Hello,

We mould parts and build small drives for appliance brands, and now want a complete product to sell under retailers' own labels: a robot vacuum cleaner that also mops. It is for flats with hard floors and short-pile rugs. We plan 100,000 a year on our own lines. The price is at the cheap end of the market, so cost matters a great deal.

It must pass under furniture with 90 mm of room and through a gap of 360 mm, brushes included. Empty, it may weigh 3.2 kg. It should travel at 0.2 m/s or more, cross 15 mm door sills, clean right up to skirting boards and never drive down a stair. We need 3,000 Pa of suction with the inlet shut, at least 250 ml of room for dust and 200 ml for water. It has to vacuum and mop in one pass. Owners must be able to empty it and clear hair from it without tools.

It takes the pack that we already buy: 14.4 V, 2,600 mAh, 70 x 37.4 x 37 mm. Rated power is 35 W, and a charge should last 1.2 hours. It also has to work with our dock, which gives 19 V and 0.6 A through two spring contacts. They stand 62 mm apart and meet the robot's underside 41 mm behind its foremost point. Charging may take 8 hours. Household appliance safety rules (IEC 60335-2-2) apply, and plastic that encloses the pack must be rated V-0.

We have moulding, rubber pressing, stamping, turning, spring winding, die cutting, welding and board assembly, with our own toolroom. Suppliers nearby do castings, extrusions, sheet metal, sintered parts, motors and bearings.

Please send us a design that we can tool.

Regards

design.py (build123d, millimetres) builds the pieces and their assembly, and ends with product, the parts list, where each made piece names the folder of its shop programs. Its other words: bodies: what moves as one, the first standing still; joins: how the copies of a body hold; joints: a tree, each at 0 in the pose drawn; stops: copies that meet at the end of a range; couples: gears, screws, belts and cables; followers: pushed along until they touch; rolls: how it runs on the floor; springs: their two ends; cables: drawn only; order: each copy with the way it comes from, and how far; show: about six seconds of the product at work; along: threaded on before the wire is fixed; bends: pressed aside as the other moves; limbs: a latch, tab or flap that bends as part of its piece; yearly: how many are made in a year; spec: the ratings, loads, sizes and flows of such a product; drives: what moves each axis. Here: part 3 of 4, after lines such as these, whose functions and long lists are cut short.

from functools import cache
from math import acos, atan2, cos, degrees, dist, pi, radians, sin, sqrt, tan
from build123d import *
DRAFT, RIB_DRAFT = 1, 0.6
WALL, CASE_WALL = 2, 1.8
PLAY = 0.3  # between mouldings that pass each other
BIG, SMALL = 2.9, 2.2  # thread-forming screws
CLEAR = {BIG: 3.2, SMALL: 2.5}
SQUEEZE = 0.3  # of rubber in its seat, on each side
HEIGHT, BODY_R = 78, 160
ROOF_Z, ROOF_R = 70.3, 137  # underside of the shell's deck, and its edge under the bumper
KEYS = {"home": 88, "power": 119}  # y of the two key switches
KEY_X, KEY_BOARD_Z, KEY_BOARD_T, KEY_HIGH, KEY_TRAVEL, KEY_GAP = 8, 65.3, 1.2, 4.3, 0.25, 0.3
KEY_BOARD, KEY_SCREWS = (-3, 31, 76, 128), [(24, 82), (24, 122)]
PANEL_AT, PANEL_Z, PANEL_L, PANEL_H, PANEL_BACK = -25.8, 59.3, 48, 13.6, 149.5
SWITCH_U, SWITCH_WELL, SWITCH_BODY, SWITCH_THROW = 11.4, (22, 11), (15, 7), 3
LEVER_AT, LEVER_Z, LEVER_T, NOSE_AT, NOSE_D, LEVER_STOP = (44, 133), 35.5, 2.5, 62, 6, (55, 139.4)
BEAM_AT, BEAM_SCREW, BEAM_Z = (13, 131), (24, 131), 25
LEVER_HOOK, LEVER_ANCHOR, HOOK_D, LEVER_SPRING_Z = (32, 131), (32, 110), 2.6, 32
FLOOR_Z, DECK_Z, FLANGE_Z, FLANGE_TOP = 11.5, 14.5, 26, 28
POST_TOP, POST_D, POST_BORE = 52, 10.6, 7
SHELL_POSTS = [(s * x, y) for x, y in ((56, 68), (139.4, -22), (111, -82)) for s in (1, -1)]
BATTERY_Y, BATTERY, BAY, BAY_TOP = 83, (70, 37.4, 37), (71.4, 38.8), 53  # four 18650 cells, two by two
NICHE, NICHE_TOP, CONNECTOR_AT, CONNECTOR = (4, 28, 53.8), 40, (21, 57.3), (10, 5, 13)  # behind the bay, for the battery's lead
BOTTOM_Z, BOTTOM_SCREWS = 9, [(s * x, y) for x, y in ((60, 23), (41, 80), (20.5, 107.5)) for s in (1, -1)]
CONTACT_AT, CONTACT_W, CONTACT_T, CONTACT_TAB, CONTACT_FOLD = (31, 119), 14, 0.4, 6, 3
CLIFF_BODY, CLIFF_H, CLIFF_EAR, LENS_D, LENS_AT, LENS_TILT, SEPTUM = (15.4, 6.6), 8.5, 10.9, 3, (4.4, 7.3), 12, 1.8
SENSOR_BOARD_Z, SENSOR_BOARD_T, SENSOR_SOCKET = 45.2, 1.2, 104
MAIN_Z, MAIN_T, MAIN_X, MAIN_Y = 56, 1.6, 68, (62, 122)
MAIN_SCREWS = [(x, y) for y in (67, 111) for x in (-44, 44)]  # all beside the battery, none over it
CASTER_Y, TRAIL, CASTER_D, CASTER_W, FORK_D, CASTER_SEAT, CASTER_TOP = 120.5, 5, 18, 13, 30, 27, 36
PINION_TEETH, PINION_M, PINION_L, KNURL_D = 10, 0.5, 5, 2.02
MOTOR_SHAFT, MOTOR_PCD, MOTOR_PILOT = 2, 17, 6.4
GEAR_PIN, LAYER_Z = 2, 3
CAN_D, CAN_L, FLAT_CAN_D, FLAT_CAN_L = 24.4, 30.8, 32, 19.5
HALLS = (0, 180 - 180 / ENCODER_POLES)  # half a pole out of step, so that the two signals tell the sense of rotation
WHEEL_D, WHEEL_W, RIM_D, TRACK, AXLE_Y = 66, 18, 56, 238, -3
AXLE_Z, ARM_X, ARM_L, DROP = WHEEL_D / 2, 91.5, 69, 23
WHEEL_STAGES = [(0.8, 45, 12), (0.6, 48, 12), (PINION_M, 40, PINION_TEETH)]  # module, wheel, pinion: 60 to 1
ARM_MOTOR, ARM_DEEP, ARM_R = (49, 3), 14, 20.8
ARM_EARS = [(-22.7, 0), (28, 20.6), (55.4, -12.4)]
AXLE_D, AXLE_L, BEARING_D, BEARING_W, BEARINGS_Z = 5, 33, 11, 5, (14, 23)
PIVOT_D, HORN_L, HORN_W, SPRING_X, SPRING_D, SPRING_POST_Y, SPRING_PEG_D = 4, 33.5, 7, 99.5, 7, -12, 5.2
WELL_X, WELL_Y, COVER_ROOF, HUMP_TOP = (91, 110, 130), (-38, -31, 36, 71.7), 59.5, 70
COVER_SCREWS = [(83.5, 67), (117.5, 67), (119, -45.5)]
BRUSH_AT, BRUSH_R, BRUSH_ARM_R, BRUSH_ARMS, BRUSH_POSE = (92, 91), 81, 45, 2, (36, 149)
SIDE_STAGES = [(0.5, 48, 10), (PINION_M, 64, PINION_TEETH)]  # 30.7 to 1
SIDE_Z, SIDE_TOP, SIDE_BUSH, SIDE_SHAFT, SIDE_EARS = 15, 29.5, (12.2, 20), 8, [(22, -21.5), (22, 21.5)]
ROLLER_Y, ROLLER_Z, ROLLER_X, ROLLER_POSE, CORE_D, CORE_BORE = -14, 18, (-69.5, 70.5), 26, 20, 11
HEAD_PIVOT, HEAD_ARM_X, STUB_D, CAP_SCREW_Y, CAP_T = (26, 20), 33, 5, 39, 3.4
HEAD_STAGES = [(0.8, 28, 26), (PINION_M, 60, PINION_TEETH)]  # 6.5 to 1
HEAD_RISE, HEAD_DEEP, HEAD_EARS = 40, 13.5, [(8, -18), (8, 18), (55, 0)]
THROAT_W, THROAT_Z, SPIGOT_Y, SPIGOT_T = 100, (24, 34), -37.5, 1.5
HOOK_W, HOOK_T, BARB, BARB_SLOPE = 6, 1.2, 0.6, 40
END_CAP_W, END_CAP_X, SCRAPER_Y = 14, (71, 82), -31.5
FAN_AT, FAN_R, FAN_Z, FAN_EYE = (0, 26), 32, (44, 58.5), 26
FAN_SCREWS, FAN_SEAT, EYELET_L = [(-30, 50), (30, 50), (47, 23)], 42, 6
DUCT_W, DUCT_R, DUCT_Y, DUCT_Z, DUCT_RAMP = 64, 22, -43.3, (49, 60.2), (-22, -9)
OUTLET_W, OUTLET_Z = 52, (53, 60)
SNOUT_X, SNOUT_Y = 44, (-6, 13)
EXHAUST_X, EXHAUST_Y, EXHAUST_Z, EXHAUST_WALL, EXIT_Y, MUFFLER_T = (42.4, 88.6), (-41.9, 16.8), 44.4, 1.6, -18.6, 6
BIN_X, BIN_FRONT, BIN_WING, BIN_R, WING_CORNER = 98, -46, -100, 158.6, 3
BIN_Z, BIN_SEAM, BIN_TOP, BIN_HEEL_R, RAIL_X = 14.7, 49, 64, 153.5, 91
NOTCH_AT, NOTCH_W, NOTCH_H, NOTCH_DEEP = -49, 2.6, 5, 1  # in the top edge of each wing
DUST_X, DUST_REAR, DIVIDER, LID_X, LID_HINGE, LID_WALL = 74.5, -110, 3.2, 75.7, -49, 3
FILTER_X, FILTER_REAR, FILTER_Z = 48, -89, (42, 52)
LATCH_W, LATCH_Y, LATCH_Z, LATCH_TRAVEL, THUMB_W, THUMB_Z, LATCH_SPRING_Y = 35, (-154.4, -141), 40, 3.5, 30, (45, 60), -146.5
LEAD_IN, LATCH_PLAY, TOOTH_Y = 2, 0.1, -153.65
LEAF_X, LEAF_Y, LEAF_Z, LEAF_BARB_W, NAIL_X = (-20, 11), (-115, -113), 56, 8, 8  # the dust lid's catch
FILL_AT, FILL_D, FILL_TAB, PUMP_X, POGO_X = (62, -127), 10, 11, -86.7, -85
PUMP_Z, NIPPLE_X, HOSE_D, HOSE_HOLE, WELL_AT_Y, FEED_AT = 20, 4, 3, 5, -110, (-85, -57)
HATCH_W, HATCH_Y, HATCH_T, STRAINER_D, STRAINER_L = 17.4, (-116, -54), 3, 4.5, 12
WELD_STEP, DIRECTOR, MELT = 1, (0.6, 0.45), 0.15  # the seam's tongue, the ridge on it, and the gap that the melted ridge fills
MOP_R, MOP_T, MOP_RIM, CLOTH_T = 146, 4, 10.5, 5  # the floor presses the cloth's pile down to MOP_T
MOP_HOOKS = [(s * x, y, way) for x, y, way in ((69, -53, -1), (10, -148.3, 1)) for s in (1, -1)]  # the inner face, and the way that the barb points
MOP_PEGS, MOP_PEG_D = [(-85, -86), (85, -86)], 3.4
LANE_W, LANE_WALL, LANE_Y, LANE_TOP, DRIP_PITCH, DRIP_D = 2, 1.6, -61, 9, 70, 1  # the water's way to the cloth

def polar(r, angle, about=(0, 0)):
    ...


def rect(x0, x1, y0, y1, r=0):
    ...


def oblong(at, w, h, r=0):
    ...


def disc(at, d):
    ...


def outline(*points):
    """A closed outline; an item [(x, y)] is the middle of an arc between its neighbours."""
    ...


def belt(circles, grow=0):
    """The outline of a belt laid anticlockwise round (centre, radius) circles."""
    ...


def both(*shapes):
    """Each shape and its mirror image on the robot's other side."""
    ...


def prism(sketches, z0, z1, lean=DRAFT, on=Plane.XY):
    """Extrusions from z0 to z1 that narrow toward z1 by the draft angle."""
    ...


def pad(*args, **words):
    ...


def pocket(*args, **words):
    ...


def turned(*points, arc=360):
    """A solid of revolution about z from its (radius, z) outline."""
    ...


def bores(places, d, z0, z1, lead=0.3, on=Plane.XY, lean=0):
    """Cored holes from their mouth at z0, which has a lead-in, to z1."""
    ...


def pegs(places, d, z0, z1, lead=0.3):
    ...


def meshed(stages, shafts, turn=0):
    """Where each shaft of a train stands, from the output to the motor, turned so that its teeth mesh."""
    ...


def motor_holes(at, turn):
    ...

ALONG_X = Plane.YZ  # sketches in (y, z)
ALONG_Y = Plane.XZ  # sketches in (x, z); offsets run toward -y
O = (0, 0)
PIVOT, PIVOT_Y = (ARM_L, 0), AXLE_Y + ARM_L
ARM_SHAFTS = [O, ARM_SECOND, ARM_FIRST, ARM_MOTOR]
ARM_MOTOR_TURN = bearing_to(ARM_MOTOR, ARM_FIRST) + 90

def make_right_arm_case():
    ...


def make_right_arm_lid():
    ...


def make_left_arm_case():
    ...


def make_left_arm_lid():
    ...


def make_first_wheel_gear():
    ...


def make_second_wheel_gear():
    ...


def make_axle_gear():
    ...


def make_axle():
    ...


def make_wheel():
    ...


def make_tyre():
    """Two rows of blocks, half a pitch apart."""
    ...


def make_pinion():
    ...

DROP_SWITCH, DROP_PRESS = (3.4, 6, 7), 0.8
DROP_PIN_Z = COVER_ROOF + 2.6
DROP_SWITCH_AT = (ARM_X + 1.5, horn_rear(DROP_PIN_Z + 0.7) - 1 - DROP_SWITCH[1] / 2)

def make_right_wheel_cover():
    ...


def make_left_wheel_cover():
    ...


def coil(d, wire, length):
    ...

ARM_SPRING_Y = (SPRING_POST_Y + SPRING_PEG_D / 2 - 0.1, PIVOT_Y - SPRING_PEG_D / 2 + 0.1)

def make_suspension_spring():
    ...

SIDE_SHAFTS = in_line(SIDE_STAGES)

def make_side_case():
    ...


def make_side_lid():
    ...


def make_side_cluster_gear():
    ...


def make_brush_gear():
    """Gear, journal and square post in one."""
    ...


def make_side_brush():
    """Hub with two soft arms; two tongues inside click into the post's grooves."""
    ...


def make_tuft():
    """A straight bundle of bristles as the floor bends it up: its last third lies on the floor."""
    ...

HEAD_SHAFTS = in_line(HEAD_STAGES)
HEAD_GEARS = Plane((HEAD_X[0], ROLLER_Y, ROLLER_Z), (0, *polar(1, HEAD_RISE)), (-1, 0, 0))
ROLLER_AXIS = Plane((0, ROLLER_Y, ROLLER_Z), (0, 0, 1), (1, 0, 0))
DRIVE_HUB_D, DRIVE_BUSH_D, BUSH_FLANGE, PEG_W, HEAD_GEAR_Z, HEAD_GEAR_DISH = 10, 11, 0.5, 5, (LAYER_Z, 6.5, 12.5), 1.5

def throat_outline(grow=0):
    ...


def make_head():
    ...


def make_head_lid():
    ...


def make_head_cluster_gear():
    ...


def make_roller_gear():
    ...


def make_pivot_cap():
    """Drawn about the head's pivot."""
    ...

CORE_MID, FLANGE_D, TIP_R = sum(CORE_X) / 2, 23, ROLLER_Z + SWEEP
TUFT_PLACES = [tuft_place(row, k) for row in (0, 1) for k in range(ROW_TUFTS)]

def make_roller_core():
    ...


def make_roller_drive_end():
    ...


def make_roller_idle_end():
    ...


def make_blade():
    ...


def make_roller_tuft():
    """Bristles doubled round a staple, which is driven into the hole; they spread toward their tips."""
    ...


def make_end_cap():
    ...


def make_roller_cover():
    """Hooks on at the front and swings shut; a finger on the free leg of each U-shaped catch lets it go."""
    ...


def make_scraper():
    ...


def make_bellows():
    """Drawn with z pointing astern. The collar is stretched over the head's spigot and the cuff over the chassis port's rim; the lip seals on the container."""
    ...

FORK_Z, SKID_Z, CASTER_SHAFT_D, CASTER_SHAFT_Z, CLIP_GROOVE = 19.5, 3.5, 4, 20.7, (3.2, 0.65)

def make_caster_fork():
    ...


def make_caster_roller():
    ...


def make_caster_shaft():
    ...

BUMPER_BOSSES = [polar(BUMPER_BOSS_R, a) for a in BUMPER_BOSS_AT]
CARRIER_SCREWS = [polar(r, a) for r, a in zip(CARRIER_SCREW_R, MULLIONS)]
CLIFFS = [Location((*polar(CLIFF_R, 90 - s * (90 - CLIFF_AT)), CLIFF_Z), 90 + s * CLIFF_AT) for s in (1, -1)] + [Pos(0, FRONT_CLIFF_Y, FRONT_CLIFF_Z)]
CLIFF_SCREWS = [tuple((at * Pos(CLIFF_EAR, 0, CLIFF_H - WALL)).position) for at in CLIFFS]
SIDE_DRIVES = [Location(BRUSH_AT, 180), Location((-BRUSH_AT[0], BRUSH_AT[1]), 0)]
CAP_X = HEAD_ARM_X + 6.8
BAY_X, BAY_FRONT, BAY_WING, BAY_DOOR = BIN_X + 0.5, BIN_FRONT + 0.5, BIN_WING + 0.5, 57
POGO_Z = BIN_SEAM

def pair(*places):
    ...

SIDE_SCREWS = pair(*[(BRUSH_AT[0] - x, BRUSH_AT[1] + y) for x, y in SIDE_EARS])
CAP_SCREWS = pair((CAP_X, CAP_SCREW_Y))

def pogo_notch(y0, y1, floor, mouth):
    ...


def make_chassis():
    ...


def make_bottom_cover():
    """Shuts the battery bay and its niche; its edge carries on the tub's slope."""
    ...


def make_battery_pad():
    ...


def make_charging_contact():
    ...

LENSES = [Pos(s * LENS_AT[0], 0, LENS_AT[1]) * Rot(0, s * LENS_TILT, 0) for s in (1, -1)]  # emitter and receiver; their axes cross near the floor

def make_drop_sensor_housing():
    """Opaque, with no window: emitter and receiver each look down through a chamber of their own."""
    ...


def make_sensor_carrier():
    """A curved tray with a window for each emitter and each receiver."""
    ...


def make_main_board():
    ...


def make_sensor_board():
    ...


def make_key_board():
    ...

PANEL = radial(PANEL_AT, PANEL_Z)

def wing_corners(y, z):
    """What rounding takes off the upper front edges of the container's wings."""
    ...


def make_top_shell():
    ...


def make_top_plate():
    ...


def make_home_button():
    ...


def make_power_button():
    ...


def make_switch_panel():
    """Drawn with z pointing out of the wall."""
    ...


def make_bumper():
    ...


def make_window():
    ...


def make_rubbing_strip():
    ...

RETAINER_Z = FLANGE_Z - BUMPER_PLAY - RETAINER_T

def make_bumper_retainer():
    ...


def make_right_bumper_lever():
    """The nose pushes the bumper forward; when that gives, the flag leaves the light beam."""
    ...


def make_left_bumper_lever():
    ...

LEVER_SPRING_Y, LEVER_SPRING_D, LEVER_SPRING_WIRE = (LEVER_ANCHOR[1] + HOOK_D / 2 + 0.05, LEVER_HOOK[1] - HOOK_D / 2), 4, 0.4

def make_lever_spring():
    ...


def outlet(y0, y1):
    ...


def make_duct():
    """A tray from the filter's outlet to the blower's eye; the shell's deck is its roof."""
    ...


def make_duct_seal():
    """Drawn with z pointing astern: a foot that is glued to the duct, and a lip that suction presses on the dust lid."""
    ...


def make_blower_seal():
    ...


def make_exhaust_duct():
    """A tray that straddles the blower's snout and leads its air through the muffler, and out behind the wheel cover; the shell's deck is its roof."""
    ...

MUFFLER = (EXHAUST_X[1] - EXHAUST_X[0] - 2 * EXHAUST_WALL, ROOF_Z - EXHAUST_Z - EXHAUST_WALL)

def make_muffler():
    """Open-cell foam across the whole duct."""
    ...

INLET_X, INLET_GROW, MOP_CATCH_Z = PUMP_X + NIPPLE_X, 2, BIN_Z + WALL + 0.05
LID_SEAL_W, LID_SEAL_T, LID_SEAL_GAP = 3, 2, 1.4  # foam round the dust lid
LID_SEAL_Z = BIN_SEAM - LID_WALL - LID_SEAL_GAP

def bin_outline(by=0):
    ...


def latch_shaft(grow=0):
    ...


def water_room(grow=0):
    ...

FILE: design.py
def dry_rooms():
    return both(rect(DUST_X + DIVIDER, BIN_X - 2.2, BIN_FRONT - 2.2, BIN_WING, 1))


def inlet():
    return prism(throat_outline(INLET_GROW), -BIN_FRONT + 3.6, -BIN_FRONT - 1, 0, ALONG_Y)


def hook_recesses():
    """Blind recesses in the front edge, each with a ledge for one of the mop holder's front hooks."""
    top, recesses = MOP_CATCH_Z + 4.4, []
    for x, y, _ in MOP_HOOKS[:2]:
        side = outline((BIN_FRONT + 1, BIN_Z - 1), (y - 0.15, BIN_Z - 1), (y - 0.15, MOP_CATCH_Z - 0.05), (y - 1.5, MOP_CATCH_Z - 0.05), (y - 1.5, top + 1), (BIN_FRONT + 1, top + 1))
        recesses.append(prism(side, x - HOOK_W, x + HOOK_W, 0, ALONG_X)[0] & prism(rect(x - HOOK_W / 2 - 0.5, x + HOOK_W / 2 + 0.5, BIN_Z - 2, top), -BIN_FRONT - 1, -y + 2, RIB_DRAFT, ALONG_Y)[0])
    return recesses


def thumb_opening(z0, z1):
    return prism(rect(-THUMB_W / 2 - PLAY, THUMB_W / 2 + PLAY, LATCH_Y[0] + 1, -BODY_R), z0, z1)


def lid_stubs(play=0):
    return both(*prism(disc((LID_HINGE, BIN_SEAM), 3.6 + play), LID_X - 1.5, LID_X + 2.6 + play, 0, ALONG_X))


def container_hull():
    return prism(bin_outline(), BIN_SEAM, BIN_Z, 0.5)[0]


def cover_hull():
    return prism(bin_outline() - rect(-LID_X - PLAY, LID_X + PLAY, 0, DUST_REAR - 1.3), BIN_SEAM, BIN_TOP, 1.2)[0]

@cache
def make_container():
    floor = BIN_Z + WALL
    heel = lambda t: turned((0, BIN_Z + t), (BIN_HEEL_R - t / 2, BIN_Z + t), (BIN_R + 7 - 1.3 * t, BIN_Z + 15), (BIN_R + 7, HEIGHT), (0, HEIGHT))
    with BuildPart() as tub:
        add(container_hull() & heel(0))
        rooms = [rect(-DUST_X, DUST_X, BIN_FRONT - 2.4, DUST_REAR, 1.5), *dry_rooms(), water_room(), latch_shaft()]
        add([s & heel(WALL) for s in prism(rooms, BIN_SEAM, BIN_Z, 0.5)], mode=Mode.SUBTRACT)
        pocket(water_room(WELD_STEP), BIN_SEAM, BIN_SEAM - WELD_STEP - MELT)  # the step on which the cover's tongue is welded
        pad(disc((0, LATCH_SPRING_Y), 4.2), floor - 1, LATCH_Z - 5, RIB_DRAFT)  # guides the latch spring
        pad([rect(PUMP_X - 9.3, PUMP_X + 9.3, y - 0.8, y + 0.8) for y in (-66, -78)], floor - 1, PUMP_Z, RIB_DRAFT)
        pocket(rect(-LID_X - PLAY, LID_X + PLAY, BIN_FRONT + 1, LID_HINGE - LID_WALL - PLAY), BIN_SEAM, LID_SEAL_Z, 0)
        x, y, _ = MOP_HOOKS[0]
        pad(both(rect(x - HOOK_W / 2 - 2.5, x + HOOK_W / 2 + 3, BIN_FRONT - 1, y - 3.5)), floor - 1, MOP_CATCH_Z + 6.4)  # walls round the hooks' recesses
        pad([disc(at, MOP_PEG_D + 3.6) for at in MOP_PEGS], floor - 1, PUMP_Z - 0.5)
        pad(disc((INLET_X, WELL_AT_Y), STRAINER_D + 2.6), floor - 1, floor + 2.3)  # keeps the strainer on the tank's floor
        bores([(INLET_X, WELL_AT_Y)], STRAINER_D - 0.02, floor + 2.3, floor)  # a light push fit: PC cracks under lasting stress
        add(inlet() + hook_recesses() + lid_stubs(0.3) + thumb_opening(BIN_SEAM, THUMB_Z[0] - LATCH_TRAVEL) + pogo_notch(BIN_FRONT + 1, BIN_FRONT - 3, POGO_Z - 2.5, BIN_SEAM), mode=Mode.SUBTRACT)
        add(both(*prism(outline((BIN_FRONT, BIN_Z), (BIN_FRONT - 1.8, BIN_Z), (BIN_FRONT, BIN_Z + 1.8)), RAIL_X - 2, BIN_X, 0, ALONG_X)), mode=Mode.SUBTRACT)  # leads onto the rails
        pocket([rect(x - HOOK_W / 2 - PLAY, x + HOOK_W / 2 + PLAY, y + 0.15, y - HOOK_T - 1.2) for x, y, _ in MOP_HOOKS[2:]], BIN_Z, floor + 0.1, 0)  # in the latch's shaft, which is no wet room
        bores([FEED_AT], HOSE_HOLE, floor, BIN_Z, 0)
        bores(MOP_PEGS, MOP_PEG_D + 0.05, BIN_Z, floor + 1)  # blind, so that the pump's room stays shut
    return tub.part


def make_hinge_seal():
    with BuildPart() as seal:
        pad(oblong(O, 2 * LID_X, LID_SEAL_W), 0, LID_SEAL_T, 0)
    return seal.part


def rim_seal_outline():
    x, rear = LID_X - LID_SEAL_W, DUST_REAR - 1
    return rect(-LID_X, LID_X, LID_HINGE - LID_WALL - PLAY, rear) - rect(-x, x, 0, rear + LID_SEAL_W)


def rim_seal_room():
    return prism(rim_seal_outline(), BIN_SEAM, BIN_SEAM + LID_SEAL_GAP, 0)


def make_rim_seal():
    with BuildPart() as seal:
        pad(rim_seal_outline(), 0, LID_SEAL_T, 0)
    return seal.part


def fill_recess(grow=0):
    """Room for the plug's flange, its tab, and a fingernail."""
    return belt([(FILL_AT, FILL_D / 2 + 2.7), ((FILL_AT[0] - FILL_TAB, FILL_AT[1]), 4)], grow)


def hatch_outline(grow=0):
    return oblong((PUMP_X, sum(HATCH_Y) / 2), HATCH_W + 2 * grow, HATCH_Y[1] - HATCH_Y[0] + 2 * grow, 2 + grow)


def hose_well():
    """Sunk into the tank beside the pump's room, so that the hose goes over the seam and not through it."""
    return prism(hatch_outline(), BIN_TOP, BIN_SEAM + WALL, RIB_DRAFT)[0] - prism(dry_rooms()[1], BIN_SEAM, BIN_TOP - WALL, 1.2)[0]


def leaf_room(grow=0):
    """Room in the cover for the dust lid's catch."""
    return rect(LEAF_X[0] - 4 - grow, LEAF_X[1] + 0.5 + grow, DUST_REAR - 2, LEAF_Y[0] - 0.2 - 2 * grow)


def nail_scoop(grow=0):
    return belt([((NAIL_X + 0.5, LEAF_Y[0] - 1), 3.4), ((NAIL_X + 0.5, LEAF_Y[0] - 8), 6)], grow)


def barb_room():
    return prism(rect(-LEAF_BARB_W / 2 - 0.6, LEAF_BARB_W / 2 + 0.3, LEAF_Z, BIN_TOP - WALL), -LEAF_Y[0] - 1, -LEAF_Y[0] + 1.4, 0, ALONG_Y)[0]


def container_cover(welded):
    """As moulded, a ridge runs all round the tongue and along the dry rooms' walls; the horn melts it."""
    roof, tip, (wide, high) = BIN_TOP - WALL, BIN_SEAM - WELD_STEP, DIRECTOR
    with BuildPart() as cover:
        add(cover_hull() - wing_corners(BIN_WING - 0.15, BIN_TOP + 0.05))
        pocket([*dry_rooms(), water_room(), latch_shaft()], BIN_SEAM, roof, 1.2)
        pad(water_room(WELD_STEP - 0.02) - water_room(), BIN_SEAM, tip - MELT * welded)
        if not welded:
            pad(water_room((WELD_STEP + wide) / 2) - water_room((WELD_STEP - wide) / 2), tip, tip - high, 30)
            pad(both(*(rect(x - wide / 2, x + wide / 2, LID_HINGE - 4, BIN_WING + 1) for x in (BIN_X - 1.1, DUST_X + DIVIDER - 0.85))), BIN_SEAM, BIN_SEAM - high, 30)
        pocket(both(Rot(0, 0, NOTCH_AT) * rect(BIN_R - NOTCH_DEEP, BODY_R + 2, -NOTCH_W / 2, NOTCH_W / 2, 1)), BIN_TOP, BIN_TOP - NOTCH_H, 2)
        pad(fill_recess(1.8), roof + 1, roof - 2.4)
        pocket(fill_recess(), BIN_TOP, BIN_TOP - 2.2)
        bores([FILL_AT], FILL_D, BIN_TOP - 2.2, roof - 2.4)
        pad(rect(PUMP_X - HATCH_W / 2 - 1.8, -DUST_X - DIVIDER + 0.8, BIN_WING - 1, HATCH_Y[0] - 1.8), roof + 1, BIN_SEAM, RIB_DRAFT)
        add(hose_well(), mode=Mode.SUBTRACT)
        bores([(INLET_X, WELL_AT_Y)], HOSE_HOLE, BIN_SEAM + WALL, BIN_SEAM, 0)
        pocket(disc((PUMP_X, HATCH_Y[1]), 7), BIN_TOP, BIN_TOP - 0.9, 20)  # for a nail under the hatch
        pad(leaf_room(1.8), roof + 1, LEAF_Z - 4, RIB_DRAFT)
        pad(nail_scoop(1.8), roof + 1, roof - 3, RIB_DRAFT)
        pocket(leaf_room() + rect(LEAF_X[0] - 4, LEAF_X[1] + 0.5, DUST_REAR, DUST_REAR - 3), BIN_TOP, LEAF_Z - 2.2, RIB_DRAFT)
        pocket(nail_scoop(), BIN_TOP, roof - 1.2, RIB_DRAFT)
        add(barb_room(), mode=Mode.SUBTRACT)
        pocket(rect(-8 - PLAY, 8 + PLAY, TOOTH_Y - 0.25, TOOTH_Y + 4.45), roof - 0.5, BIN_TOP, 0)
        add(lid_stubs(0.3) + thumb_opening(BIN_SEAM, THUMB_Z[1]) + pogo_notch(BIN_FRONT + 1, BIN_FRONT - 3, POGO_Z + 2.5, BIN_SEAM), mode=Mode.SUBTRACT)
    return cover.part


def make_container_cover():
    return container_cover(True)


def make_pump_hatch():
    with BuildPart() as hatch:
        pad(hatch_outline(SQUEEZE), 0, HATCH_T, 0)
    return hatch.part


def filter_outline(grow=0):
    return rect(-FILTER_X - grow, FILTER_X + grow, LID_HINGE + min(grow, 0.05), FILTER_REAR - grow)


def make_dust_lid():
    """Holds the filter; the room above the filter opens forward into the duct."""
    roof, rear, low = BIN_TOP - WALL, DUST_REAR - 1, BIN_SEAM - LID_WALL
    with BuildPart() as lid:
        pad(rect(-LID_X, LID_X, BIN_FRONT, rear), BIN_SEAM, BIN_TOP, RIB_DRAFT)
        pocket(rect(-LID_X + WALL, LID_X - WALL, LID_HINGE, rear + WALL), BIN_SEAM, roof, RIB_DRAFT)
        pad(disc((LID_HINGE, BIN_SEAM), 2 * LID_WALL) & rect(LID_HINGE, 0, 0, BIN_SEAM), -LID_X, LID_X, 0, ALONG_X)
        add(lid_stubs())
        add(rim_seal_room(), mode=Mode.SUBTRACT)
        pad(rect(-FILTER_X - WALL, FILTER_X + WALL, LID_HINGE + 0.5, FILTER_REAR - WALL), roof + 0.5, low + 1, RIB_DRAFT)
        pocket(filter_outline(-SQUEEZE), FILTER_Z[0], FILTER_Z[1], RIB_DRAFT)
        pocket(filter_outline(-0.9) + rect(-FILTER_X + 0.9, FILTER_X - 0.9, LID_HINGE - SQUEEZE - 0.15, -60), FILTER_Z[1], roof, RIB_DRAFT)
        add(outlet(LID_HINGE - 1, BIN_FRONT + 1), mode=Mode.SUBTRACT)
        # a leaf behind the rear wall, with a square barb and a nail tab
        (x0, x1), (y0, y1) = LEAF_X, LEAF_Y
        pad(rect(x0 - 3.5, x1, y0, y1) + rect(x0 - 3.5, x0, y0, rear + 1), LEAF_Z, BIN_TOP, RIB_DRAFT)
        pad(outline((y0 + 0.5, LEAF_Z + 1.5), (y0 - 0.8, roof - 0.9), (y0 - 0.8, roof - 0.05), (y0 + 0.5, roof - 0.05)), -LEAF_BARB_W / 2, LEAF_BARB_W / 2, 0, ALONG_X)
        pad(rect(NAIL_X - 2, x1 - 0.3, y0 + 0.5, y0 - 1.5), BIN_TOP - 1.2, BIN_TOP, 0)
    return lid.part


def make_filter_frame():
    """Soft, so that it seals in the lid and can be pulled out to wash."""
    z0, z1 = FILTER_Z
    with BuildPart() as frame:
        pad(filter_outline(), z0, z1, RIB_DRAFT)
        pocket(filter_outline(-1.6), z1, z0 + 1.2, RIB_DRAFT)
        pocket([rect(x - 14.2, x + 14.2, LID_HINGE - 3.2, FILTER_REAR + 3.2, 1) for x in (-30.4, 0, 30.4)], z0 + 1.2, z0, 0)
    return frame.part


LATCH_SPRING_Z, LATCH_SPRING_D, LATCH_SPRING_WIRE = (BIN_Z + WALL, BIN_TOP - 2 * WALL), 6, 0.6


def make_latch():
    (y0, y1), top = LATCH_Y, BIN_TOP - WALL
    with BuildPart() as latch:
        pad(rect(-LATCH_W / 2 + 0.1, LATCH_W / 2 - 0.1, y0 + 0.1, y1 - 0.1), LATCH_Z, top, RIB_DRAFT)
        pocket(rect(-LATCH_W / 2 + 1.9, LATCH_W / 2 - 1.9, y0 + 1.9, y1 - 1.7), LATCH_Z, top - WALL, RIB_DRAFT)
        pad(disc((0, LATCH_SPRING_Y), 4.2), top - 1, top - 16, RIB_DRAFT)
        thumb = outline((y0 + 1, THUMB_Z[0]), (-BIN_R + 0.5, THUMB_Z[0]), (-BIN_R + 0.6, THUMB_Z[0] + 3.5), [(y0 - 0.9, THUMB_Z[0] + 6)], (y0 + 0.2, THUMB_Z[1] - 2), (y0 + 1, THUMB_Z[1] - 2))
        pad(thumb, -THUMB_W / 2 + 0.2, THUMB_W / 2 - 0.2, 0, ALONG_X)
        y = TOOTH_Y
        pad(outline((y, top - 1), (y + 0.05, BIN_TOP + 3), (y + 0.8, BIN_TOP + 3), (y + 4.2, BIN_TOP - 0.3), (y + 4.3, top - 1)), -8, 8, 0, ALONG_X)  # the tooth, ramped toward the front; it rises 0.4 clear of the shell's catch
    return latch.part


def make_latch_spring():
    return coil(LATCH_SPRING_D, LATCH_SPRING_WIRE, LATCH_SPRING_Z[1] - LATCH_SPRING_Z[0])


def make_fill_plug():
    r, seat = FILL_D / 2, BIN_TOP - 2.2
    with BuildPart() as plug:
        add(turned((0, BIN_TOP - 0.3), (r + 2.2, BIN_TOP - 0.3), (r + 2.3, seat), (r + SQUEEZE, seat), (r + SQUEEZE, seat - 3), (r - 0.5, seat - 4), (r - 1.8, seat - 4), (r - 1.9, seat), (0, seat)))
        pad(rect(-FILL_TAB, -r, -2.5, 2.5, 1), seat, BIN_TOP - 0.3, 3)
        bores([O], 1, BIN_TOP - 0.3, seat, 0)  # lets air into the tank
    return plug.part


FLAP = (THROAT_W + 2 * INLET_GROW + 6, 21, 0.5)


def make_inlet_flap():
    with BuildPart() as flap:
        pad(oblong(O, *FLAP[:2], 2), 0, FLAP[2], 0)
    return flap.part


def mop_outline(by=0):
    face = (disc(O, 2 * (MOP_R - by)) & rect(-200, 200, BIN_FRONT - 2 - by, -200)).face()
    return Sketch([face.fillet_2d(10 - by, face.vertices())])


def hook(x, face, way, z0, catch):
    """A snap arm whose barb points along y's way; its window cuts its inner face and the barb's underside."""
    tip, top = face + way * (BARB + 0.15), catch + 3.4
    side = outline((tip, z0), (tip, catch + 1), (face - way * 0.2, top), (face - way * (HOOK_T - 0.25), top), (face - way * HOOK_T, z0))
    return prism(side, x - HOOK_W, x + HOOK_W, 0, ALONG_X)[0] & prism(oblong((x, face), HOOK_W, 8), z0, top + 1, RIB_DRAFT)[0]


def hook_window(x, face, way, z0, catch):
    """The opening through which the mould reaches under a barb; the slope lets go at a firm pull."""
    slope = [(face + way * u, catch + (u - 0.15) * tan(radians(BARB_SLOPE))) for u in (2, -1)]
    under = prism(outline((face - way, z0), (face + 2 * way, z0), *slope), x - HOOK_W, x + HOOK_W, 0, ALONG_X)[0]
    return prism(rect(x - HOOK_W / 2 - 0.2, x + HOOK_W / 2 + 0.2, face - way * 0.1, face + way * 1.9), z0, catch + 2, RIB_DRAFT)[0] & under


def mop_windows():
    return [hook_window(*at, MOP_T, MOP_CATCH_Z) for at in MOP_HOOKS]


LANES = [LANE_Y - k * (LANE_W + LANE_WALL) for k in range(3)]
DRIPS = [(DRIP_PITCH * (k - 1.5), LANES[2]) for k in range(4)]


def water_ways(grow=0):
    """From the feed to the middle, where the way forks twice: all four outlets are equally far."""
    r, (y0, y1, y2), fork = LANE_W / 2 + grow, LANES, DRIP_PITCH
    runs = [(FEED_AT, (FEED_AT[0], y0)), ((FEED_AT[0], y0), (0, y0)), ((0, y0), (0, y1)), ((-fork, y1), (fork, y1)), *(((x, y1), (x, y2)) for x in (-fork, fork)), DRIPS[:2], DRIPS[2:]]
    return Sketch() + [rect(min(a[0], b[0]) - r, max(a[0], b[0]) + r, min(a[1], b[1]) - r, max(a[1], b[1]) + r) for a, b in runs]


def make_mop_holder():
    deck = MOP_T + 2.6
    with BuildPart() as holder:
        pad([mop_outline(), rect(-16, 16, 4 - MOP_R, -MOP_R - 6, 3)], MOP_T, deck, 8)  # the tab carries the rear hooks, and pulls the holder off
        pad(mop_outline(), MOP_T, MOP_RIM, 8)
        pocket(mop_outline(2.6), MOP_RIM, deck)
        ribs = [rect(x - 0.8, x + 0.8, LANES[2] - 4, -sqrt((MOP_R - 6) ** 2 - x * x)) for x in (-72, -36, 0, 36, 72)] + [rect(-72, 72, y - 0.8, y + 0.8) for y in (-85, -112)]
        pad([*ribs, rect(-60, 60, -55.8, -54.2)], deck - 0.5, BIN_Z)
        pad(water_ways(LANE_WALL), deck - 0.5, LANE_TOP, 0)
        pocket(water_ways(), LANE_TOP, deck, 0)
        pad([disc(at, MOP_PEG_D + 0.6) for at in MOP_PEGS], deck - 0.5, BIN_Z)
        pegs(MOP_PEGS, MOP_PEG_D - 0.1, BIN_Z, BIN_Z + WALL)  # take the cloth's drag off the hooks
        add([hook(*at, deck - 0.5, MOP_CATCH_Z) for at in MOP_HOOKS])
        add(mop_windows(), mode=Mode.SUBTRACT)
        bores(DRIPS, DRIP_D, deck, MOP_T, 0)
    return holder.part


def make_channel_cover():
    """Shuts the water's ways; its nipple plugs into the grommet in the container's floor."""
    with BuildPart() as cover:
        pad(water_ways(LANE_WALL), LANE_TOP, MOP_RIM, 0)
        pad(disc(FEED_AT, HOSE_D + 1.6), MOP_RIM, BIN_Z - 1.7)
        pegs([FEED_AT], HOSE_D, BIN_Z - 1.7, BIN_Z + 0.8)
        bores([FEED_AT], 1.1, LANE_TOP, BIN_Z + 0.8, 0)
    return cover.part


def make_mop_cloth():
    with BuildPart() as cloth:
        pad(mop_outline(-0.5), 0, CLOTH_T, 0)
    return cloth.part


# Bought parts

def make_screw(d, length, head, high, point):
    """Pan head with a cross recess; the shank points to -z."""
    with BuildPart() as screw:
        add(turned((0, -length), (d * (0.1 if point > 1 else 0.38), -length), (d / 2, point - length), (d / 2, 0), (head / 2, 0), (head / 2, 0.55 * high), (0.32 * head, high), (0, high)))
        pocket(oblong(O, 0.5 * head, 0.12 * head) + oblong(O, 0.12 * head, 0.5 * head), high, 0.4 * high, 0)
    return screw.part


def make_flat_screw(d, length, head, point):
    """Countersunk head with a cross recess, its top at z = 0."""
    with BuildPart() as screw:
        add(turned((0, -length), (d * 0.1, -length), (d / 2, point - length), (d / 2, (d - head) / 2 - 0.25), (head / 2, -0.25), (head / 2, 0), (0, 0)))
        pocket(oblong(O, 0.5 * head, 0.12 * head) + oblong(O, 0.12 * head, 0.5 * head), 0, -1.1, 0)
    return screw.part


def make_ring(outside, bore, width):
    with BuildPart() as ring:
        pad(disc(O, outside) - disc(O, bore), 0, width, 0)
    return ring.part


def make_pin(d, length):
    with BuildPart() as pin:
        Cylinder(d / 2, length, align=(Align.CENTER, Align.CENTER, Align.MIN))
        chamfer(pin.edges().filter_by(GeomType.CIRCLE), d / 10)
    return pin.part


def make_clip():
    with BuildPart() as clip:
        pad(disc(O, 7) - disc(O, CLIP_GROOVE[0]) - rect(0, 4, -1.35, 1.35), 0, 0.6, 0)
    return clip.part


def make_motor(d, length):
    """A brushed can; the shaft leaves along +z from the face at z = 0."""
    r = d / 2
    with BuildPart() as can:
        add(turned((0, 1.5), (MOTOR_PILOT / 2, 1.5), (MOTOR_PILOT / 2, 0), (r - 0.8, 0), (r, -0.8), (r, -length), (0, -length)))
        add(turned((0, -4), (r - 3.5, -4), (r - 3.5, 3 - length), (0, 3 - length)), mode=Mode.SUBTRACT)
        pad([oblong((0, s * (r - 3)), 2, 0.5) for s in (1, -1)], -length, -length - 2.6, 0)
        bores([O], MOTOR_SHAFT + 0.06, 1.5, -length, 0)
        bores(motor_holes(O, 0), 2.5, 0, -3.5, 0)
    return can.part


def make_rotor(d, length, tail):
    with BuildPart() as rotor:
        pad(disc(O, MOTOR_SHAFT), LAYER_Z + PINION_L, -length - tail, 0)
        pad(disc(O, KNURL_D), LAYER_Z + PINION_L, LAYER_Z, 0)  # knurled for the pinion
        pad(disc(O, d - 8), -4.2, 3.2 - length, 0)
    return rotor.part


def make_encoder_board():
    with BuildPart() as board:
        pad(disc(O, CAN_D - 0.4) - disc(O, 4) - [oblong((0, s * (CAN_D / 2 - 3)), 2.04, 0.54) for s in (1, -1)], -1, -2, 0)
        pad([Rot(0, 0, a) * oblong((9, 0), 2.4, 3) for a in HALLS], -2, -4.5, 0)
    return board.part


def make_blower():
    """Volute with its eye on top, motor and driver below, and three ears."""
    (z0, z1), (y0, y1) = FAN_Z, (y - FAN_AT[1] for y in SNOUT_Y)
    ears = [(x - FAN_AT[0], y - FAN_AT[1]) for x, y in FAN_SCREWS]
    with BuildPart() as blower:
        pad(disc(O, 2 * FAN_R) + rect(0, SNOUT_X, y0, y1), z0, z1, 0)
        pad([belt([(O, 9), (at, 5.5)]) for at in ears], z0, z0 + WALL, 0)
        pad(disc(O, 29), z0, z0 - 17, 0)
        pocket(disc(O, 2 * FAN_R - 3) + rect(0, SNOUT_X + 1, y0 + 1.5, y1 - 1.5), z0 + 1.5, z1 - 1.5, 0)
        bores([O], FAN_EYE, z1, z1 - 2, 0)
        bores([O], 3.06, z0 + 2, z0 - 14, 0)
        bores(ears, 6, z0 + WALL, z0, 0)
    return blower.part


def make_impeller():
    z0, z1, r = FAN_Z[0] + 1.8, FAN_Z[1] - 1.8, FAN_R - 6
    with BuildPart() as impeller:
        pad(disc(O, 2 * r), z0, z0 + 1.2, 0)
        blade = outline(polar(11, 0), [polar(19, 26)], polar(r, 58), polar(r, 62), [polar(19, 31)], polar(11, 7))
        pad([Rot(0, 0, a) * blade for a in range(0, 360, 40)], z0 + 1, z1 - 1, 0)
        pad(disc(O, 2 * r) - disc(O, FAN_EYE), z1 - 1, z1, 0)
        pad(disc(O, 3), z0 + 3, z0 - 15.6, 0)
    return impeller.part


def make_grommet(bore, hole, flange, thick):
    """For a wall that stands between z = thick and thick + WALL."""
    with BuildPart() as grommet:
        add(turned((bore / 2, 0), (flange / 2, 0), (flange / 2, thick), (hole / 2, thick), (hole / 2, thick + WALL), (flange / 2, thick + WALL), (flange / 2, 2 * thick + WALL), (bore / 2, 2 * thick + WALL)))
    return grommet.part


def make_flanged_sleeve(bore, outside, length, flange, thick):
    """The flange is on top."""
    with BuildPart() as sleeve:
        pad(disc(O, outside), 0, length, 0)
        pad(disc(O, flange), length - thick, length, 0)
        bores([O], bore, length, 0, 0)
    return sleeve.part


def make_battery():
    """Four cells in a sleeve, with the protection board on one end."""
    (length, w, h), r = BATTERY, 9.25
    with BuildPart() as pack:
        pad(oblong((0, h / 2), w, h, r), -length / 2, length / 2, 0, ALONG_X)
    return pack.part


def make_block(*sizes):
    with BuildPart() as block:
        Box(*sizes, align=(Align.CENTER, Align.CENTER, Align.MIN))
    return block.part


def make_lens():
    """A 3 mm diode or phototransistor that looks along -z; its flange stands on z = 0."""
    r = LENS_D / 2
    with BuildPart() as lens:
        add(turned((0, -4.3), [polar(r, -45, (0, r - 4.3))], (r, r - 4.3), (r, 0), (r + 0.4, 0), (r + 0.4, 1), (0, 1)))
        pad([oblong((0, s * 1.27), 0.5, 0.5) for s in (1, -1)], 1, 3, 0)
    return lens.part


def make_light_barrier():
    """A slotted optical switch with one ear."""
    ear = (BEAM_SCREW[0] - BEAM_AT[0], 0)
    with BuildPart() as switch:
        pad(oblong(O, 12.6, 6), 0, 9.5, 0)
        pad(belt([(O, 3), (ear, 3)]), 0, WALL, 0)
        pocket(oblong(O, 3.6, 7), 3, 10, 0)
        bores([ear], CLEAR[SMALL], WALL, 0, 0)
    return switch.part


def make_drop_switch():
    with BuildPart() as switch:
        pad(oblong(O, *DROP_SWITCH[:2]), 0, DROP_SWITCH[2], 0)
        pocket(disc((0, DROP_PIN_Z - COVER_ROOF + 0.8), 1.5), -DROP_SWITCH[1] / 2, 1.2 + DROP_PRESS, 0, ALONG_Y)
    return switch.part


def make_tact_switch():
    with BuildPart() as switch:
        pad(oblong(O, 6, 6), 0, 3.5, 0)
        bores([O], 3.44, 3.5, 1.4 - KEY_TRAVEL, 0)
    return switch.part


def snap_in_body(length, width, deep):
    """A body under a flange, with two sprung ears that catch behind a wall."""
    x = length / 2
    pad(oblong(O, length, width), 0, -deep, 0)
    pad(oblong(O, length + 2, width + 1.6, 1), 0, 0.6, 0)
    pocket(both(rect(x - 1.4, x - 0.7, -7, 0) + rect(x - 1.4, x, -0.5, 0)), -width, width, 0, ALONG_Y)
    pad(both(outline((x, -WALL), (x + 0.55, -WALL), (x, -WALL - 2.5))), -width / 2, width / 2, 0, ALONG_Y)


def make_battery_connector():
    with BuildPart() as connector:
        snap_in_body(*CONNECTOR)
    return connector.part


def make_power_switch():
    with BuildPart() as switch:
        snap_in_body(*SWITCH_BODY, 8)
        pad([oblong((u, 0), 0.6, 2) for u in (-3, 3)], -8, -11, 0)
        pocket(oblong(O, 4 + SWITCH_THROW, 3.1), 0.6, -5, 0)
    return switch.part


def make_switch_slider():
    with BuildPart() as slider:
        pad(oblong(O, 4, 3), -4.9, 0.7, 0)
        pad(oblong(O, 17, 9.6, 4), 0.7, 5, 0)
        pad(oblong(O, 1.8, 9.2), 5, 6.2, 10)
    return slider.part


def make_pogo(pins):
    """A two-pole connector along y, with a shoulder behind the wall; the pins stand as far out as they do when mated."""
    with BuildPart() as plug:
        pad(oblong((0, 1.5), 8.96, 3), -2.5, 2.5, 0)
        pad(oblong((0, 4), 11, 2), -2.5, 2.5, 0)
        if pins:
            pad([disc((s * 2, 0), 1.4) for s in (1, -1)], 0, pins, 0, ALONG_Y)
    return plug.part


def make_pump():
    """Motor and pump head along y; the two nipples point up."""
    with BuildPart() as pump:
        pad(rect(-7.5, 7.5, 0, 20, 4), 0, 24, 0, ALONG_Y)
        pad(rect(-8, 8, 0, 20, 2), -12, 0, 0, ALONG_Y)
        pad([disc((s * NIPPLE_X, 6), 1.8) for s in (1, -1)], 20, 24, 0)
    return pump.part


def make_filter_pleats():
    x, y0, y1, z0, z1 = FILTER_X - 1.72, LID_HINGE - 1.72, FILTER_REAR + 1.72, FILTER_Z[0] + 1.2, FILTER_Z[1] - 0.2
    with BuildPart() as pleats:
        folds = [(-x + 2 * x * k / 40, (z1 - 1.6, z0)[k % 2]) for k in range(41)]
        pad(outline(*folds, *[(u, z + 1.6) for u, z in folds[::-1]]), -y0, -y1, 0, ALONG_Y)
    return pleats.part


# Where things stand; the right-hand copy comes first

SIDES = (1, -1)
ARMS = [Plane((s * ARM_X, AXLE_Y, AXLE_Z), (0, 1, 0), (s, 0, 0)).location for s in SIDES]
WHEEL_TRAINS = [[arm * at for at in meshed(WHEEL_STAGES, [(x, s * y) for x, y in ARM_SHAFTS])] for arm, s in zip(ARMS, SIDES)]
WHEEL_MOTORS = [arm * Location((ARM_MOTOR[0], s * ARM_MOTOR[1]), s * ARM_MOTOR_TURN) for arm, s in zip(ARMS, SIDES)]
SIDE_TRAINS = [[drive * at for at in meshed(SIDE_STAGES, SIDE_SHAFTS, turn)] for drive, turn in zip(SIDE_DRIVES, (BRUSH_POSE[0] - 180, BRUSH_POSE[1]))]
FLIP = Rot(180, 0, 0)
SIDE_MOTORS = [drive * Pos(*SIDE_SHAFTS[2], SIDE_TOP + WALL) * FLIP * Rot(0, 0, 90) for drive in SIDE_DRIVES]
HEAD_TRAIN = [HEAD_GEARS.location * at for at in meshed(HEAD_STAGES, HEAD_SHAFTS, HEAD_RISE - ROLLER_POSE)]
ROLLER_MOTOR = HEAD_GEARS.location * Location(HEAD_SHAFTS[2], 90)
MOTORS = [*WHEEL_MOTORS, *SIDE_MOTORS, ROLLER_MOTOR]
PINIONS = [*(t[3] * Pos(Z=LAYER_Z) for t in WHEEL_TRAINS), *(t[2] * Pos(Z=SIDE_TOP + WALL - LAYER_Z - PINION_L) for t in SIDE_TRAINS), HEAD_TRAIN[2] * Pos(Z=LAYER_Z)]
ROLLER = ROLLER_AXIS.location * Rot(0, 0, ROLLER_POSE)
HOSE_GROMMETS = [(INLET_X, WELL_AT_Y, BIN_SEAM - 1.5), (*FEED_AT, BIN_Z - 1.5)]
CASTER = Pos(0, CASTER_Y)
CASTER_AXLE = Plane((0, CASTER_Y - TRAIL, CASTER_D / 2), z_dir=(1, 0, 0)).location
PANEL_FLOOR = PANEL.location * Pos(Z=PANEL_BACK + WALL)
KEY_TOP = KEY_BOARD_Z + KEY_BOARD_T
BATTERY_Z = BAY_TOP - WALL - BATTERY[2]
DROP_PIN_Y = DROP_SWITCH_AT[1] - 1.2


def forward(x, y, z):
    """Lays a piece's z along +y."""
    return Plane((x, y, z), (1, 0, 0), (0, 1, 0)).location


def rearward(x, y, z):
    return Plane((x, y, z), (1, 0, 0), (0, -1, 0)).location


FLAP_AT = rearward(0, BIN_FRONT - 2.57, sum(THROAT_Z) / 2 + 1.8) * Rot(-0.5, 0, 0)

if __name__ == "__main__":
    big_screw, long_screw = make_screw(BIG, 9.5, 5.5, 2.4, 2.3), make_screw(BIG, 13, 5.5, 2.4, 2.3)
    small_screw, slim_screw = make_screw(SMALL, 6.5, 4.2, 1.8, 1.75), make_screw(SMALL, 9.5, 4.2, 1.8, 1.75)
    carrier_screw, eyelet = make_screw(SMALL, 13, 4.2, 1.8, 1.75), make_flanged_sleeve(3.1, 4, EYELET_L, 8, 0.5)
    flat_screw = make_flat_screw(BIG, 9.5, 5.5, 2.3)
    motor_screw, gear_pin, pivot_pin = make_screw(2.5, 5, 5, 2.1, 0.3), make_pin(GEAR_PIN, 14), make_pin(PIVOT_D, 24)
    can, flat_can = make_motor(CAN_D, CAN_L), make_motor(FLAT_CAN_D, FLAT_CAN_L)
    wheel_rotor, side_rotor = make_rotor(CAN_D, CAN_L, 5), make_rotor(FLAT_CAN_D, FLAT_CAN_L, 0)
    encoder_board, encoder_disc = make_encoder_board(), make_ring(14, MOTOR_SHAFT + 0.04, 2.4)
    bearing_outer, bearing_inner = make_ring(BEARING_D, 7.3, BEARING_W), make_ring(6.9, AXLE_D, BEARING_W)
    pinion, first_gear, second_gear, axle_gear = make_pinion(), make_first_wheel_gear(), make_second_wheel_gear(), make_axle_gear()
    axle, wheel, tyre, arm_spring = make_axle(), make_wheel(), make_tyre(), make_suspension_spring()
    drop_switch, drop_plunger = make_drop_switch(), make_pin(1.4, 6)
    side_case, side_lid, side_gear, brush_gear = make_side_case(), make_side_lid(), make_side_cluster_gear(), make_brush_gear()
    side_brush, tuft, blade, roller_tuft, pivot_cap = make_side_brush(), make_tuft(), make_blade(), make_roller_tuft(), make_pivot_cap()
    charging_contact, sensor_housing, emitter, receiver = make_charging_contact(), make_drop_sensor_housing(), make_lens(), make_lens()
    grommet, hose_grommet = make_grommet(4, 6, 8.4, 2), make_grommet(HOSE_D - 0.2, HOSE_HOLE, 7, 1.5)
    light_barrier, lever_spring, bearing_spacer = make_light_barrier(), make_lever_spring(), make_ring(6.8, AXLE_D + 0.1, BEARINGS_Z[1] - BEARINGS_Z[0] - BEARING_W)
    tact_switch, tact_stem = make_tact_switch(), make_pin(3.4, KEY_HIGH - 1.4)

    assembly = Compound(children=[
        Location() * make_chassis(),  # Chassis-1
        Location() * make_top_shell(),  # Top shell-1
        Location() * make_top_plate(),  # Top plate-1
        Location() * make_power_button(),  # Power button-1
        Location() * make_home_button(),  # Home button-1
        *[Pos(*at, POST_TOP - WALL) * FLIP * big_screw for at in SHELL_POSTS],  # Shell screw
        Pos(Z=KEY_BOARD_Z) * make_key_board(),  # Key board-1
        *[Pos(*at, KEY_BOARD_Z) * FLIP * small_screw for at in KEY_SCREWS],  # Key board screw
        *[Pos(KEY_X, y, KEY_TOP) * tact_switch for y in KEYS.values()],  # Key switch
        *[Pos(KEY_X, y, KEY_TOP + 1.4) * tact_stem for y in KEYS.values()],  # Key switch stem
        PANEL.location * make_switch_panel(),  # Switch panel-1
        PANEL_FLOOR * Pos(SWITCH_U, 0) * make_power_switch(),  # Power switch-1
        PANEL_FLOOR * Pos(SWITCH_U + SWITCH_THROW / 2, 0) * make_switch_slider(),  # Power switch slider-1

        Location() * make_bumper(),  # Bumper-1
        Location() * make_window(),  # Window-1
        Location() * make_rubbing_strip(),  # Rubbing strip-1

        Location() * make_bumper_retainer(),  # Bumper retainer-1
        *[Pos(*at, RETAINER_Z) * FLIP * slim_screw for at in BUMPER_BOSSES],  # Retainer screw
        Location() * make_right_bumper_lever(),  # Right bumper lever-1
        Location() * make_left_bumper_lever(),  # Left bumper lever-1
        *[Pos(*at, LEVER_Z + LEVER_T + 0.2) * make_ring(6, 2.4, 0.5) for at in pair(LEVER_AT)],  # Lever washer
        *[Pos(*at, LEVER_Z + LEVER_T + 0.7) * slim_screw for at in pair(LEVER_AT)],  # Lever screw
        *[forward(s * LEVER_HOOK[0], LEVER_SPRING_Y[0], LEVER_SPRING_Z) * lever_spring for s in SIDES],  # Lever spring
        *[Pos(*at, BEAM_Z) * Rot(0, 0, turn) * light_barrier for at, turn in zip(pair(BEAM_AT), (0, 180))],  # Light barrier
        *[Pos(*at, BEAM_Z + WALL) * small_screw for at in pair(BEAM_SCREW)],  # Barrier screw

        ARMS[0] * make_right_arm_case(),  # Right arm case-1
        ARMS[1] * make_left_arm_case(),  # Left arm case-1
        ARMS[0] * make_right_arm_lid(),  # Right arm lid-1
        ARMS[1] * make_left_arm_lid(),  # Left arm lid-1
        *[arm * Pos(x, s * y, ARM_DEEP + WALL) * slim_screw for arm, s in zip(ARMS, SIDES) for x, y in ARM_EARS],  # Arm screw
        *[arm * Pos(*PIVOT, -3) * pivot_pin for arm in ARMS],  # Pivot pin
        *[at * can for at in WHEEL_MOTORS],  # Wheel motor
        *[at * wheel_rotor for at in WHEEL_MOTORS],  # Wheel motor rotor
        *[at * Pos(Z=-CAN_L) * encoder_board for at in WHEEL_MOTORS],  # Encoder board
        *[at * Pos(Z=-CAN_L - 5) * encoder_disc for at in WHEEL_MOTORS],  # Encoder disc
        *[at * Pos(*hole, WALL) * motor_screw for at in MOTORS for hole in motor_holes(O, 0)],  # Motor screw
        *[at * pinion for at in PINIONS],  # Pinion
        *[train[k] * Pos(Z=1) * gear_pin for train in WHEEL_TRAINS for k in (1, 2)],  # Gear pin
        *[train[2] * first_gear for train in WHEEL_TRAINS],  # First wheel gear
        *[train[1] * second_gear for train in WHEEL_TRAINS],  # Second wheel gear
        *[arm * axle_gear for arm in ARMS],  # Axle gear
        *[arm * Pos(Z=LAYER_Z) * axle for arm in ARMS],  # Axle
        *[arm * Pos(Z=z) * bearing_outer for arm in ARMS for z in BEARINGS_Z],  # Axle bearing outer
        *[arm * Pos(Z=z) * bearing_inner for arm in ARMS for z in BEARINGS_Z],  # Axle bearing inner
        *[arm * Pos(Z=BEARINGS_Z[0] + BEARING_W) * bearing_spacer for arm in ARMS],  # Bearing spacer
        *[arm * wheel for arm in ARMS],  # Wheel
        *[arm * tyre for arm in ARMS],  # Tyre
        Location() * make_right_wheel_cover(),  # Right wheel cover-1
        Location() * make_left_wheel_cover(),  # Left wheel cover-1
        *[Pos(*at, AXLE_Z + 2.5) * big_screw for at in pair(*COVER_SCREWS)],  # Cover screw
        *[forward(s * SPRING_X, ARM_SPRING_Y[0], AXLE_Z + HORN_L) * arm_spring for s in SIDES],  # Suspension spring
        *[Pos(*at, COVER_ROOF - 0.8) * drop_switch for at in pair(DROP_SWITCH_AT)],  # Drop switch
        *[forward(s * DROP_SWITCH_AT[0], DROP_PIN_Y, DROP_PIN_Z) * drop_plunger for s in SIDES],  # Drop switch plunger

        *[at * side_case for at in SIDE_DRIVES],  # Side case
        *[at * side_lid for at in SIDE_DRIVES],  # Side lid
        *[Pos(*at, SIDE_TOP + WALL) * long_screw for at in SIDE_SCREWS],  # Side drive screw
        *[at * flat_can for at in SIDE_MOTORS],  # Side motor
        *[at * side_rotor for at in SIDE_MOTORS],  # Side motor rotor
        *[train[1] * Pos(Z=SIDE_Z + 1.4) * gear_pin for train in SIDE_TRAINS],  # Gear pin
        *[train[1] * side_gear for train in SIDE_TRAINS],  # Side cluster gear
        *[train[0] * brush_gear for train in SIDE_TRAINS],  # Brush gear
        *[train[0] * side_brush for train in SIDE_TRAINS],  # Side brush
        *[train[0] * Rot(0, 0, 360 / BRUSH_ARMS * k) * tuft for train in SIDE_TRAINS for k in range(BRUSH_ARMS)],  # Bristle tuft

        Location() * make_head(),  # Head-1
        HEAD_GEARS.location * make_head_lid(),  # Head lid-1
        *[HEAD_GEARS.location * Pos(*at, HEAD_DEEP + WALL) * slim_screw for at in HEAD_EARS],  # Head screw
        ROLLER_MOTOR * can,  # Roller motor-1
        ROLLER_MOTOR * make_rotor(CAN_D, CAN_L, 0),  # Roller motor rotor-1
        HEAD_TRAIN[1] * Pos(Z=0.8) * gear_pin,  # Gear pin-7
        HEAD_TRAIN[1] * make_head_cluster_gear(),  # Head cluster gear-1
        HEAD_GEARS.location * Pos(Z=WALL + BUSH_FLANGE - 2.6) * make_flanged_sleeve(DRIVE_HUB_D, DRIVE_BUSH_D, 2.6, 15, BUSH_FLANGE),  # Roller bush-1
        HEAD_TRAIN[0] * make_roller_gear(),  # Roller gear-1
        *[Pos(s * CAP_X, *HEAD_PIVOT) * pivot_cap for s in SIDES],  # Pivot cap
        *[Pos(*at, HEAD_PIVOT[1] + CAP_T) * big_screw for at in CAP_SCREWS],  # Cap screw
        ROLLER * make_roller_core(),  # Roller core-1
        ROLLER * make_roller_drive_end(),  # Roller drive end-1
        ROLLER * make_roller_idle_end(),  # Roller idle end-1
        *[ROLLER * Rot(0, 0, a) * blade for a in (0, 180)],  # Blade
        *[ROLLER * at.location * roller_tuft for at in TUFT_PLACES],  # Roller tuft
        ROLLER * Pos(Z=ROLLER_X[1] - 6) * make_pin(3, 10),  # Roller pin-1
        ROLLER * Pos(Z=END_CAP_X[0] + 0.5) * make_ring(7, 4.7, 3),  # Roller bearing outer-1
        ROLLER * Pos(Z=END_CAP_X[0] + 0.5) * make_ring(4.3, 3, 3),  # Roller bearing inner-1
        ROLLER_AXIS.location * make_end_cap(),  # End cap-1
        Location() * make_roller_cover(),  # Roller cover-1
        Pos(CORE_MID, SCRAPER_Y) * Rot(0, 0, 180) * make_scraper(),  # Scraper-1
        rearward(0, 0, sum(THROAT_Z) / 2) * make_bellows(),  # Bellows-1

        CASTER * make_caster_fork(),  # Caster fork-1
        CASTER * Pos(Z=CASTER_SHAFT_Z) * make_caster_shaft(),  # Caster shaft-1
        CASTER * Pos(Z=CASTER_TOP + 0.225) * make_clip(),  # Caster clip-1
        CASTER_AXLE * make_caster_roller(),  # Caster roller-1
        CASTER_AXLE * Pos(Z=-10) * make_pin(GEAR_PIN, 20),  # Caster pin-1

        Pos(*FAN_AT) * make_blower(),  # Blower-1
        Pos(*FAN_AT) * make_impeller(),  # Blower impeller-1
        *[Pos(*at, FAN_SEAT) * grommet for at in FAN_SCREWS],  # Grommet
        *[Pos(*at, FAN_SEAT) * eyelet for at in FAN_SCREWS],  # Eyelet
        *[Pos(*at, FAN_SEAT + EYELET_L) * long_screw for at in FAN_SCREWS],  # Blower screw
        Pos(*FAN_AT, FAN_Z[1]) * make_blower_seal(),  # Blower seal-1
        Location() * make_duct(),  # Duct-1
        rearward(0, DUCT_Y + 0.14, sum(OUTLET_Z) / 2) * make_duct_seal(),  # Duct seal-1
        Location() * make_exhaust_duct(),  # Exhaust duct-1
        forward(sum(EXHAUST_X) / 2, EXIT_Y + 2, ROOF_Z - MUFFLER[1] / 2) * make_muffler(),  # Muffler-1

        Pos(0, BATTERY_Y, BATTERY_Z) * make_battery(),  # Battery-1
        Pos(*CONNECTOR_AT, NICHE_TOP) * make_battery_connector(),  # Battery connector-1
        Pos(0, BATTERY_Y, FLOOR_Z) * make_battery_pad(),  # Battery pad-1
        Location() * make_bottom_cover(),  # Bottom cover-1
        *[Pos(*at, BOTTOM_Z) * FLIP * flat_screw for at in BOTTOM_SCREWS],  # Bottom screw
        *[Pos(*at) * charging_contact for at in pair(CONTACT_AT)],  # Charging contact
        *[at * sensor_housing for at in CLIFFS],  # Drop sensor housing
        *[at * LENSES[0] * emitter for at in CLIFFS],  # Drop emitter
        *[at * LENSES[1] * receiver for at in CLIFFS],  # Drop receiver
        *[Pos(x, y, z + WALL) * small_screw for x, y, z in CLIFF_SCREWS],  # Sensor screw
        Location() * make_sensor_carrier(),  # Sensor carrier-1
        Pos(Z=SENSOR_BOARD_Z) * make_sensor_board(),  # Sensor board-1
        *[Pos(*at, SENSOR_BOARD_Z + SENSOR_BOARD_T) * carrier_screw for at in CARRIER_SCREWS],  # Carrier screw
        Pos(Z=MAIN_Z) * make_main_board(),  # Main board-1
        *[Pos(*at, MAIN_Z + MAIN_T) * big_screw for at in MAIN_SCREWS],  # Board screw
        Pos(POGO_X, BAY_FRONT, POGO_Z) * make_pogo(0.5),  # Pump spring pins-1

        Location() * make_container(),  # Container-1
        Location() * make_container_cover(),  # Container cover-1
        Location() * make_dust_lid(),  # Dust lid-1
        Pos(0, LID_HINGE + PLAY + LID_SEAL_W / 2, LID_SEAL_Z) * make_hinge_seal(),  # Hinge seal-1
        Pos(Z=BIN_SEAM + LID_SEAL_GAP - LID_SEAL_T) * make_rim_seal(),  # Rim seal-1
        Location() * make_filter_frame(),  # Filter frame-1
        Location() * make_filter_pleats(),  # Filter pleats-1
        Pos(0, (LID_HINGE + FILTER_REAR) / 2, FILTER_Z[0] - 0.3) * make_block(2 * FILTER_X - 1, LID_HINGE - FILTER_REAR - 1, 0.3),  # Prefilter mesh-1
        FLAP_AT * make_inlet_flap(),  # Inlet flap-1
        Location() * make_latch(),  # Latch-1
        Pos(0, LATCH_SPRING_Y, LATCH_SPRING_Z[0]) * make_latch_spring(),  # Latch spring-1
        Pos(*FILL_AT) * make_fill_plug(),  # Fill plug-1
        Pos(PUMP_X, -86, PUMP_Z) * Rot(0, 0, 180) * make_pump(),  # Pump-1
        *[Pos(*at) * hose_grommet for at in HOSE_GROMMETS],  # Hose grommet
        Pos(INLET_X, WELL_AT_Y, BIN_Z + WALL) * make_pin(STRAINER_D, STRAINER_L),  # Strainer-1
        Pos(Z=BIN_TOP - HATCH_T) * make_pump_hatch(),  # Pump hatch-1
        Pos(POGO_X, BIN_FRONT, POGO_Z) * Rot(0, 0, 180) * make_pogo(0),  # Pump contact pads-1
        Location() * make_mop_holder(),  # Mop holder-1
        Location() * make_channel_cover(),  # Channel cover-1
        Location() * make_mop_cloth(),  # Mop cloth-1
    ])


# The product

BLACK, INSIDE, SMOKED, WHITE = "#1d1d1f plastic", "#232325 plastic", "#303033 plastic", "#ecebe4 plastic"
UP, DOWN, AHEAD, ASTERN, LEFT, RIGHT = [0, 0, 1], [0, 0, -1], [0, 1, 0], [0, -1, 0], [-1, 0, 0], [1, 0, 0]
HANDS = [("right", "Right", 1, 1), ("left", "Left", 2, -1)]  # name, piece prefix, copy number, side


def made(material, finish, *names, **words):
    return {name: {"folder": name.lower().replace(" ", "_"), "material": material, "finish": finish, **words} for name in names}


def bought(what, *names, **words):
    return {name: {"bought": what, **words} for name in names}


def copies(name, *numbers):
    return [f"{name}-{n}" for n in numbers]


def one(*names, n=1):
    return [f"{name}-{n}" for name in names]


def put(names, way=None, travel=40, **words):
    return {"put": [names] if isinstance(names, str) else names, **({"from": list(way), "travel": travel} if way else {}), **words}


def spot(place, *point):
    return [round(v, 3) for v in (place * Pos(*point or (0, 0, 0))).position]


def hinge(name, on, at, axis, **words):
    return {"name": name, "type": "hinge", "on": on, "moves": name, "at": list(at), "axis": list(axis), **words}


def slide(name, on, at, axis, travel, **words):
    return {"name": name, "type": "slide", "on": on, "moves": name, "at": list(at), "axis": list(axis), "range": [0, travel], **words}
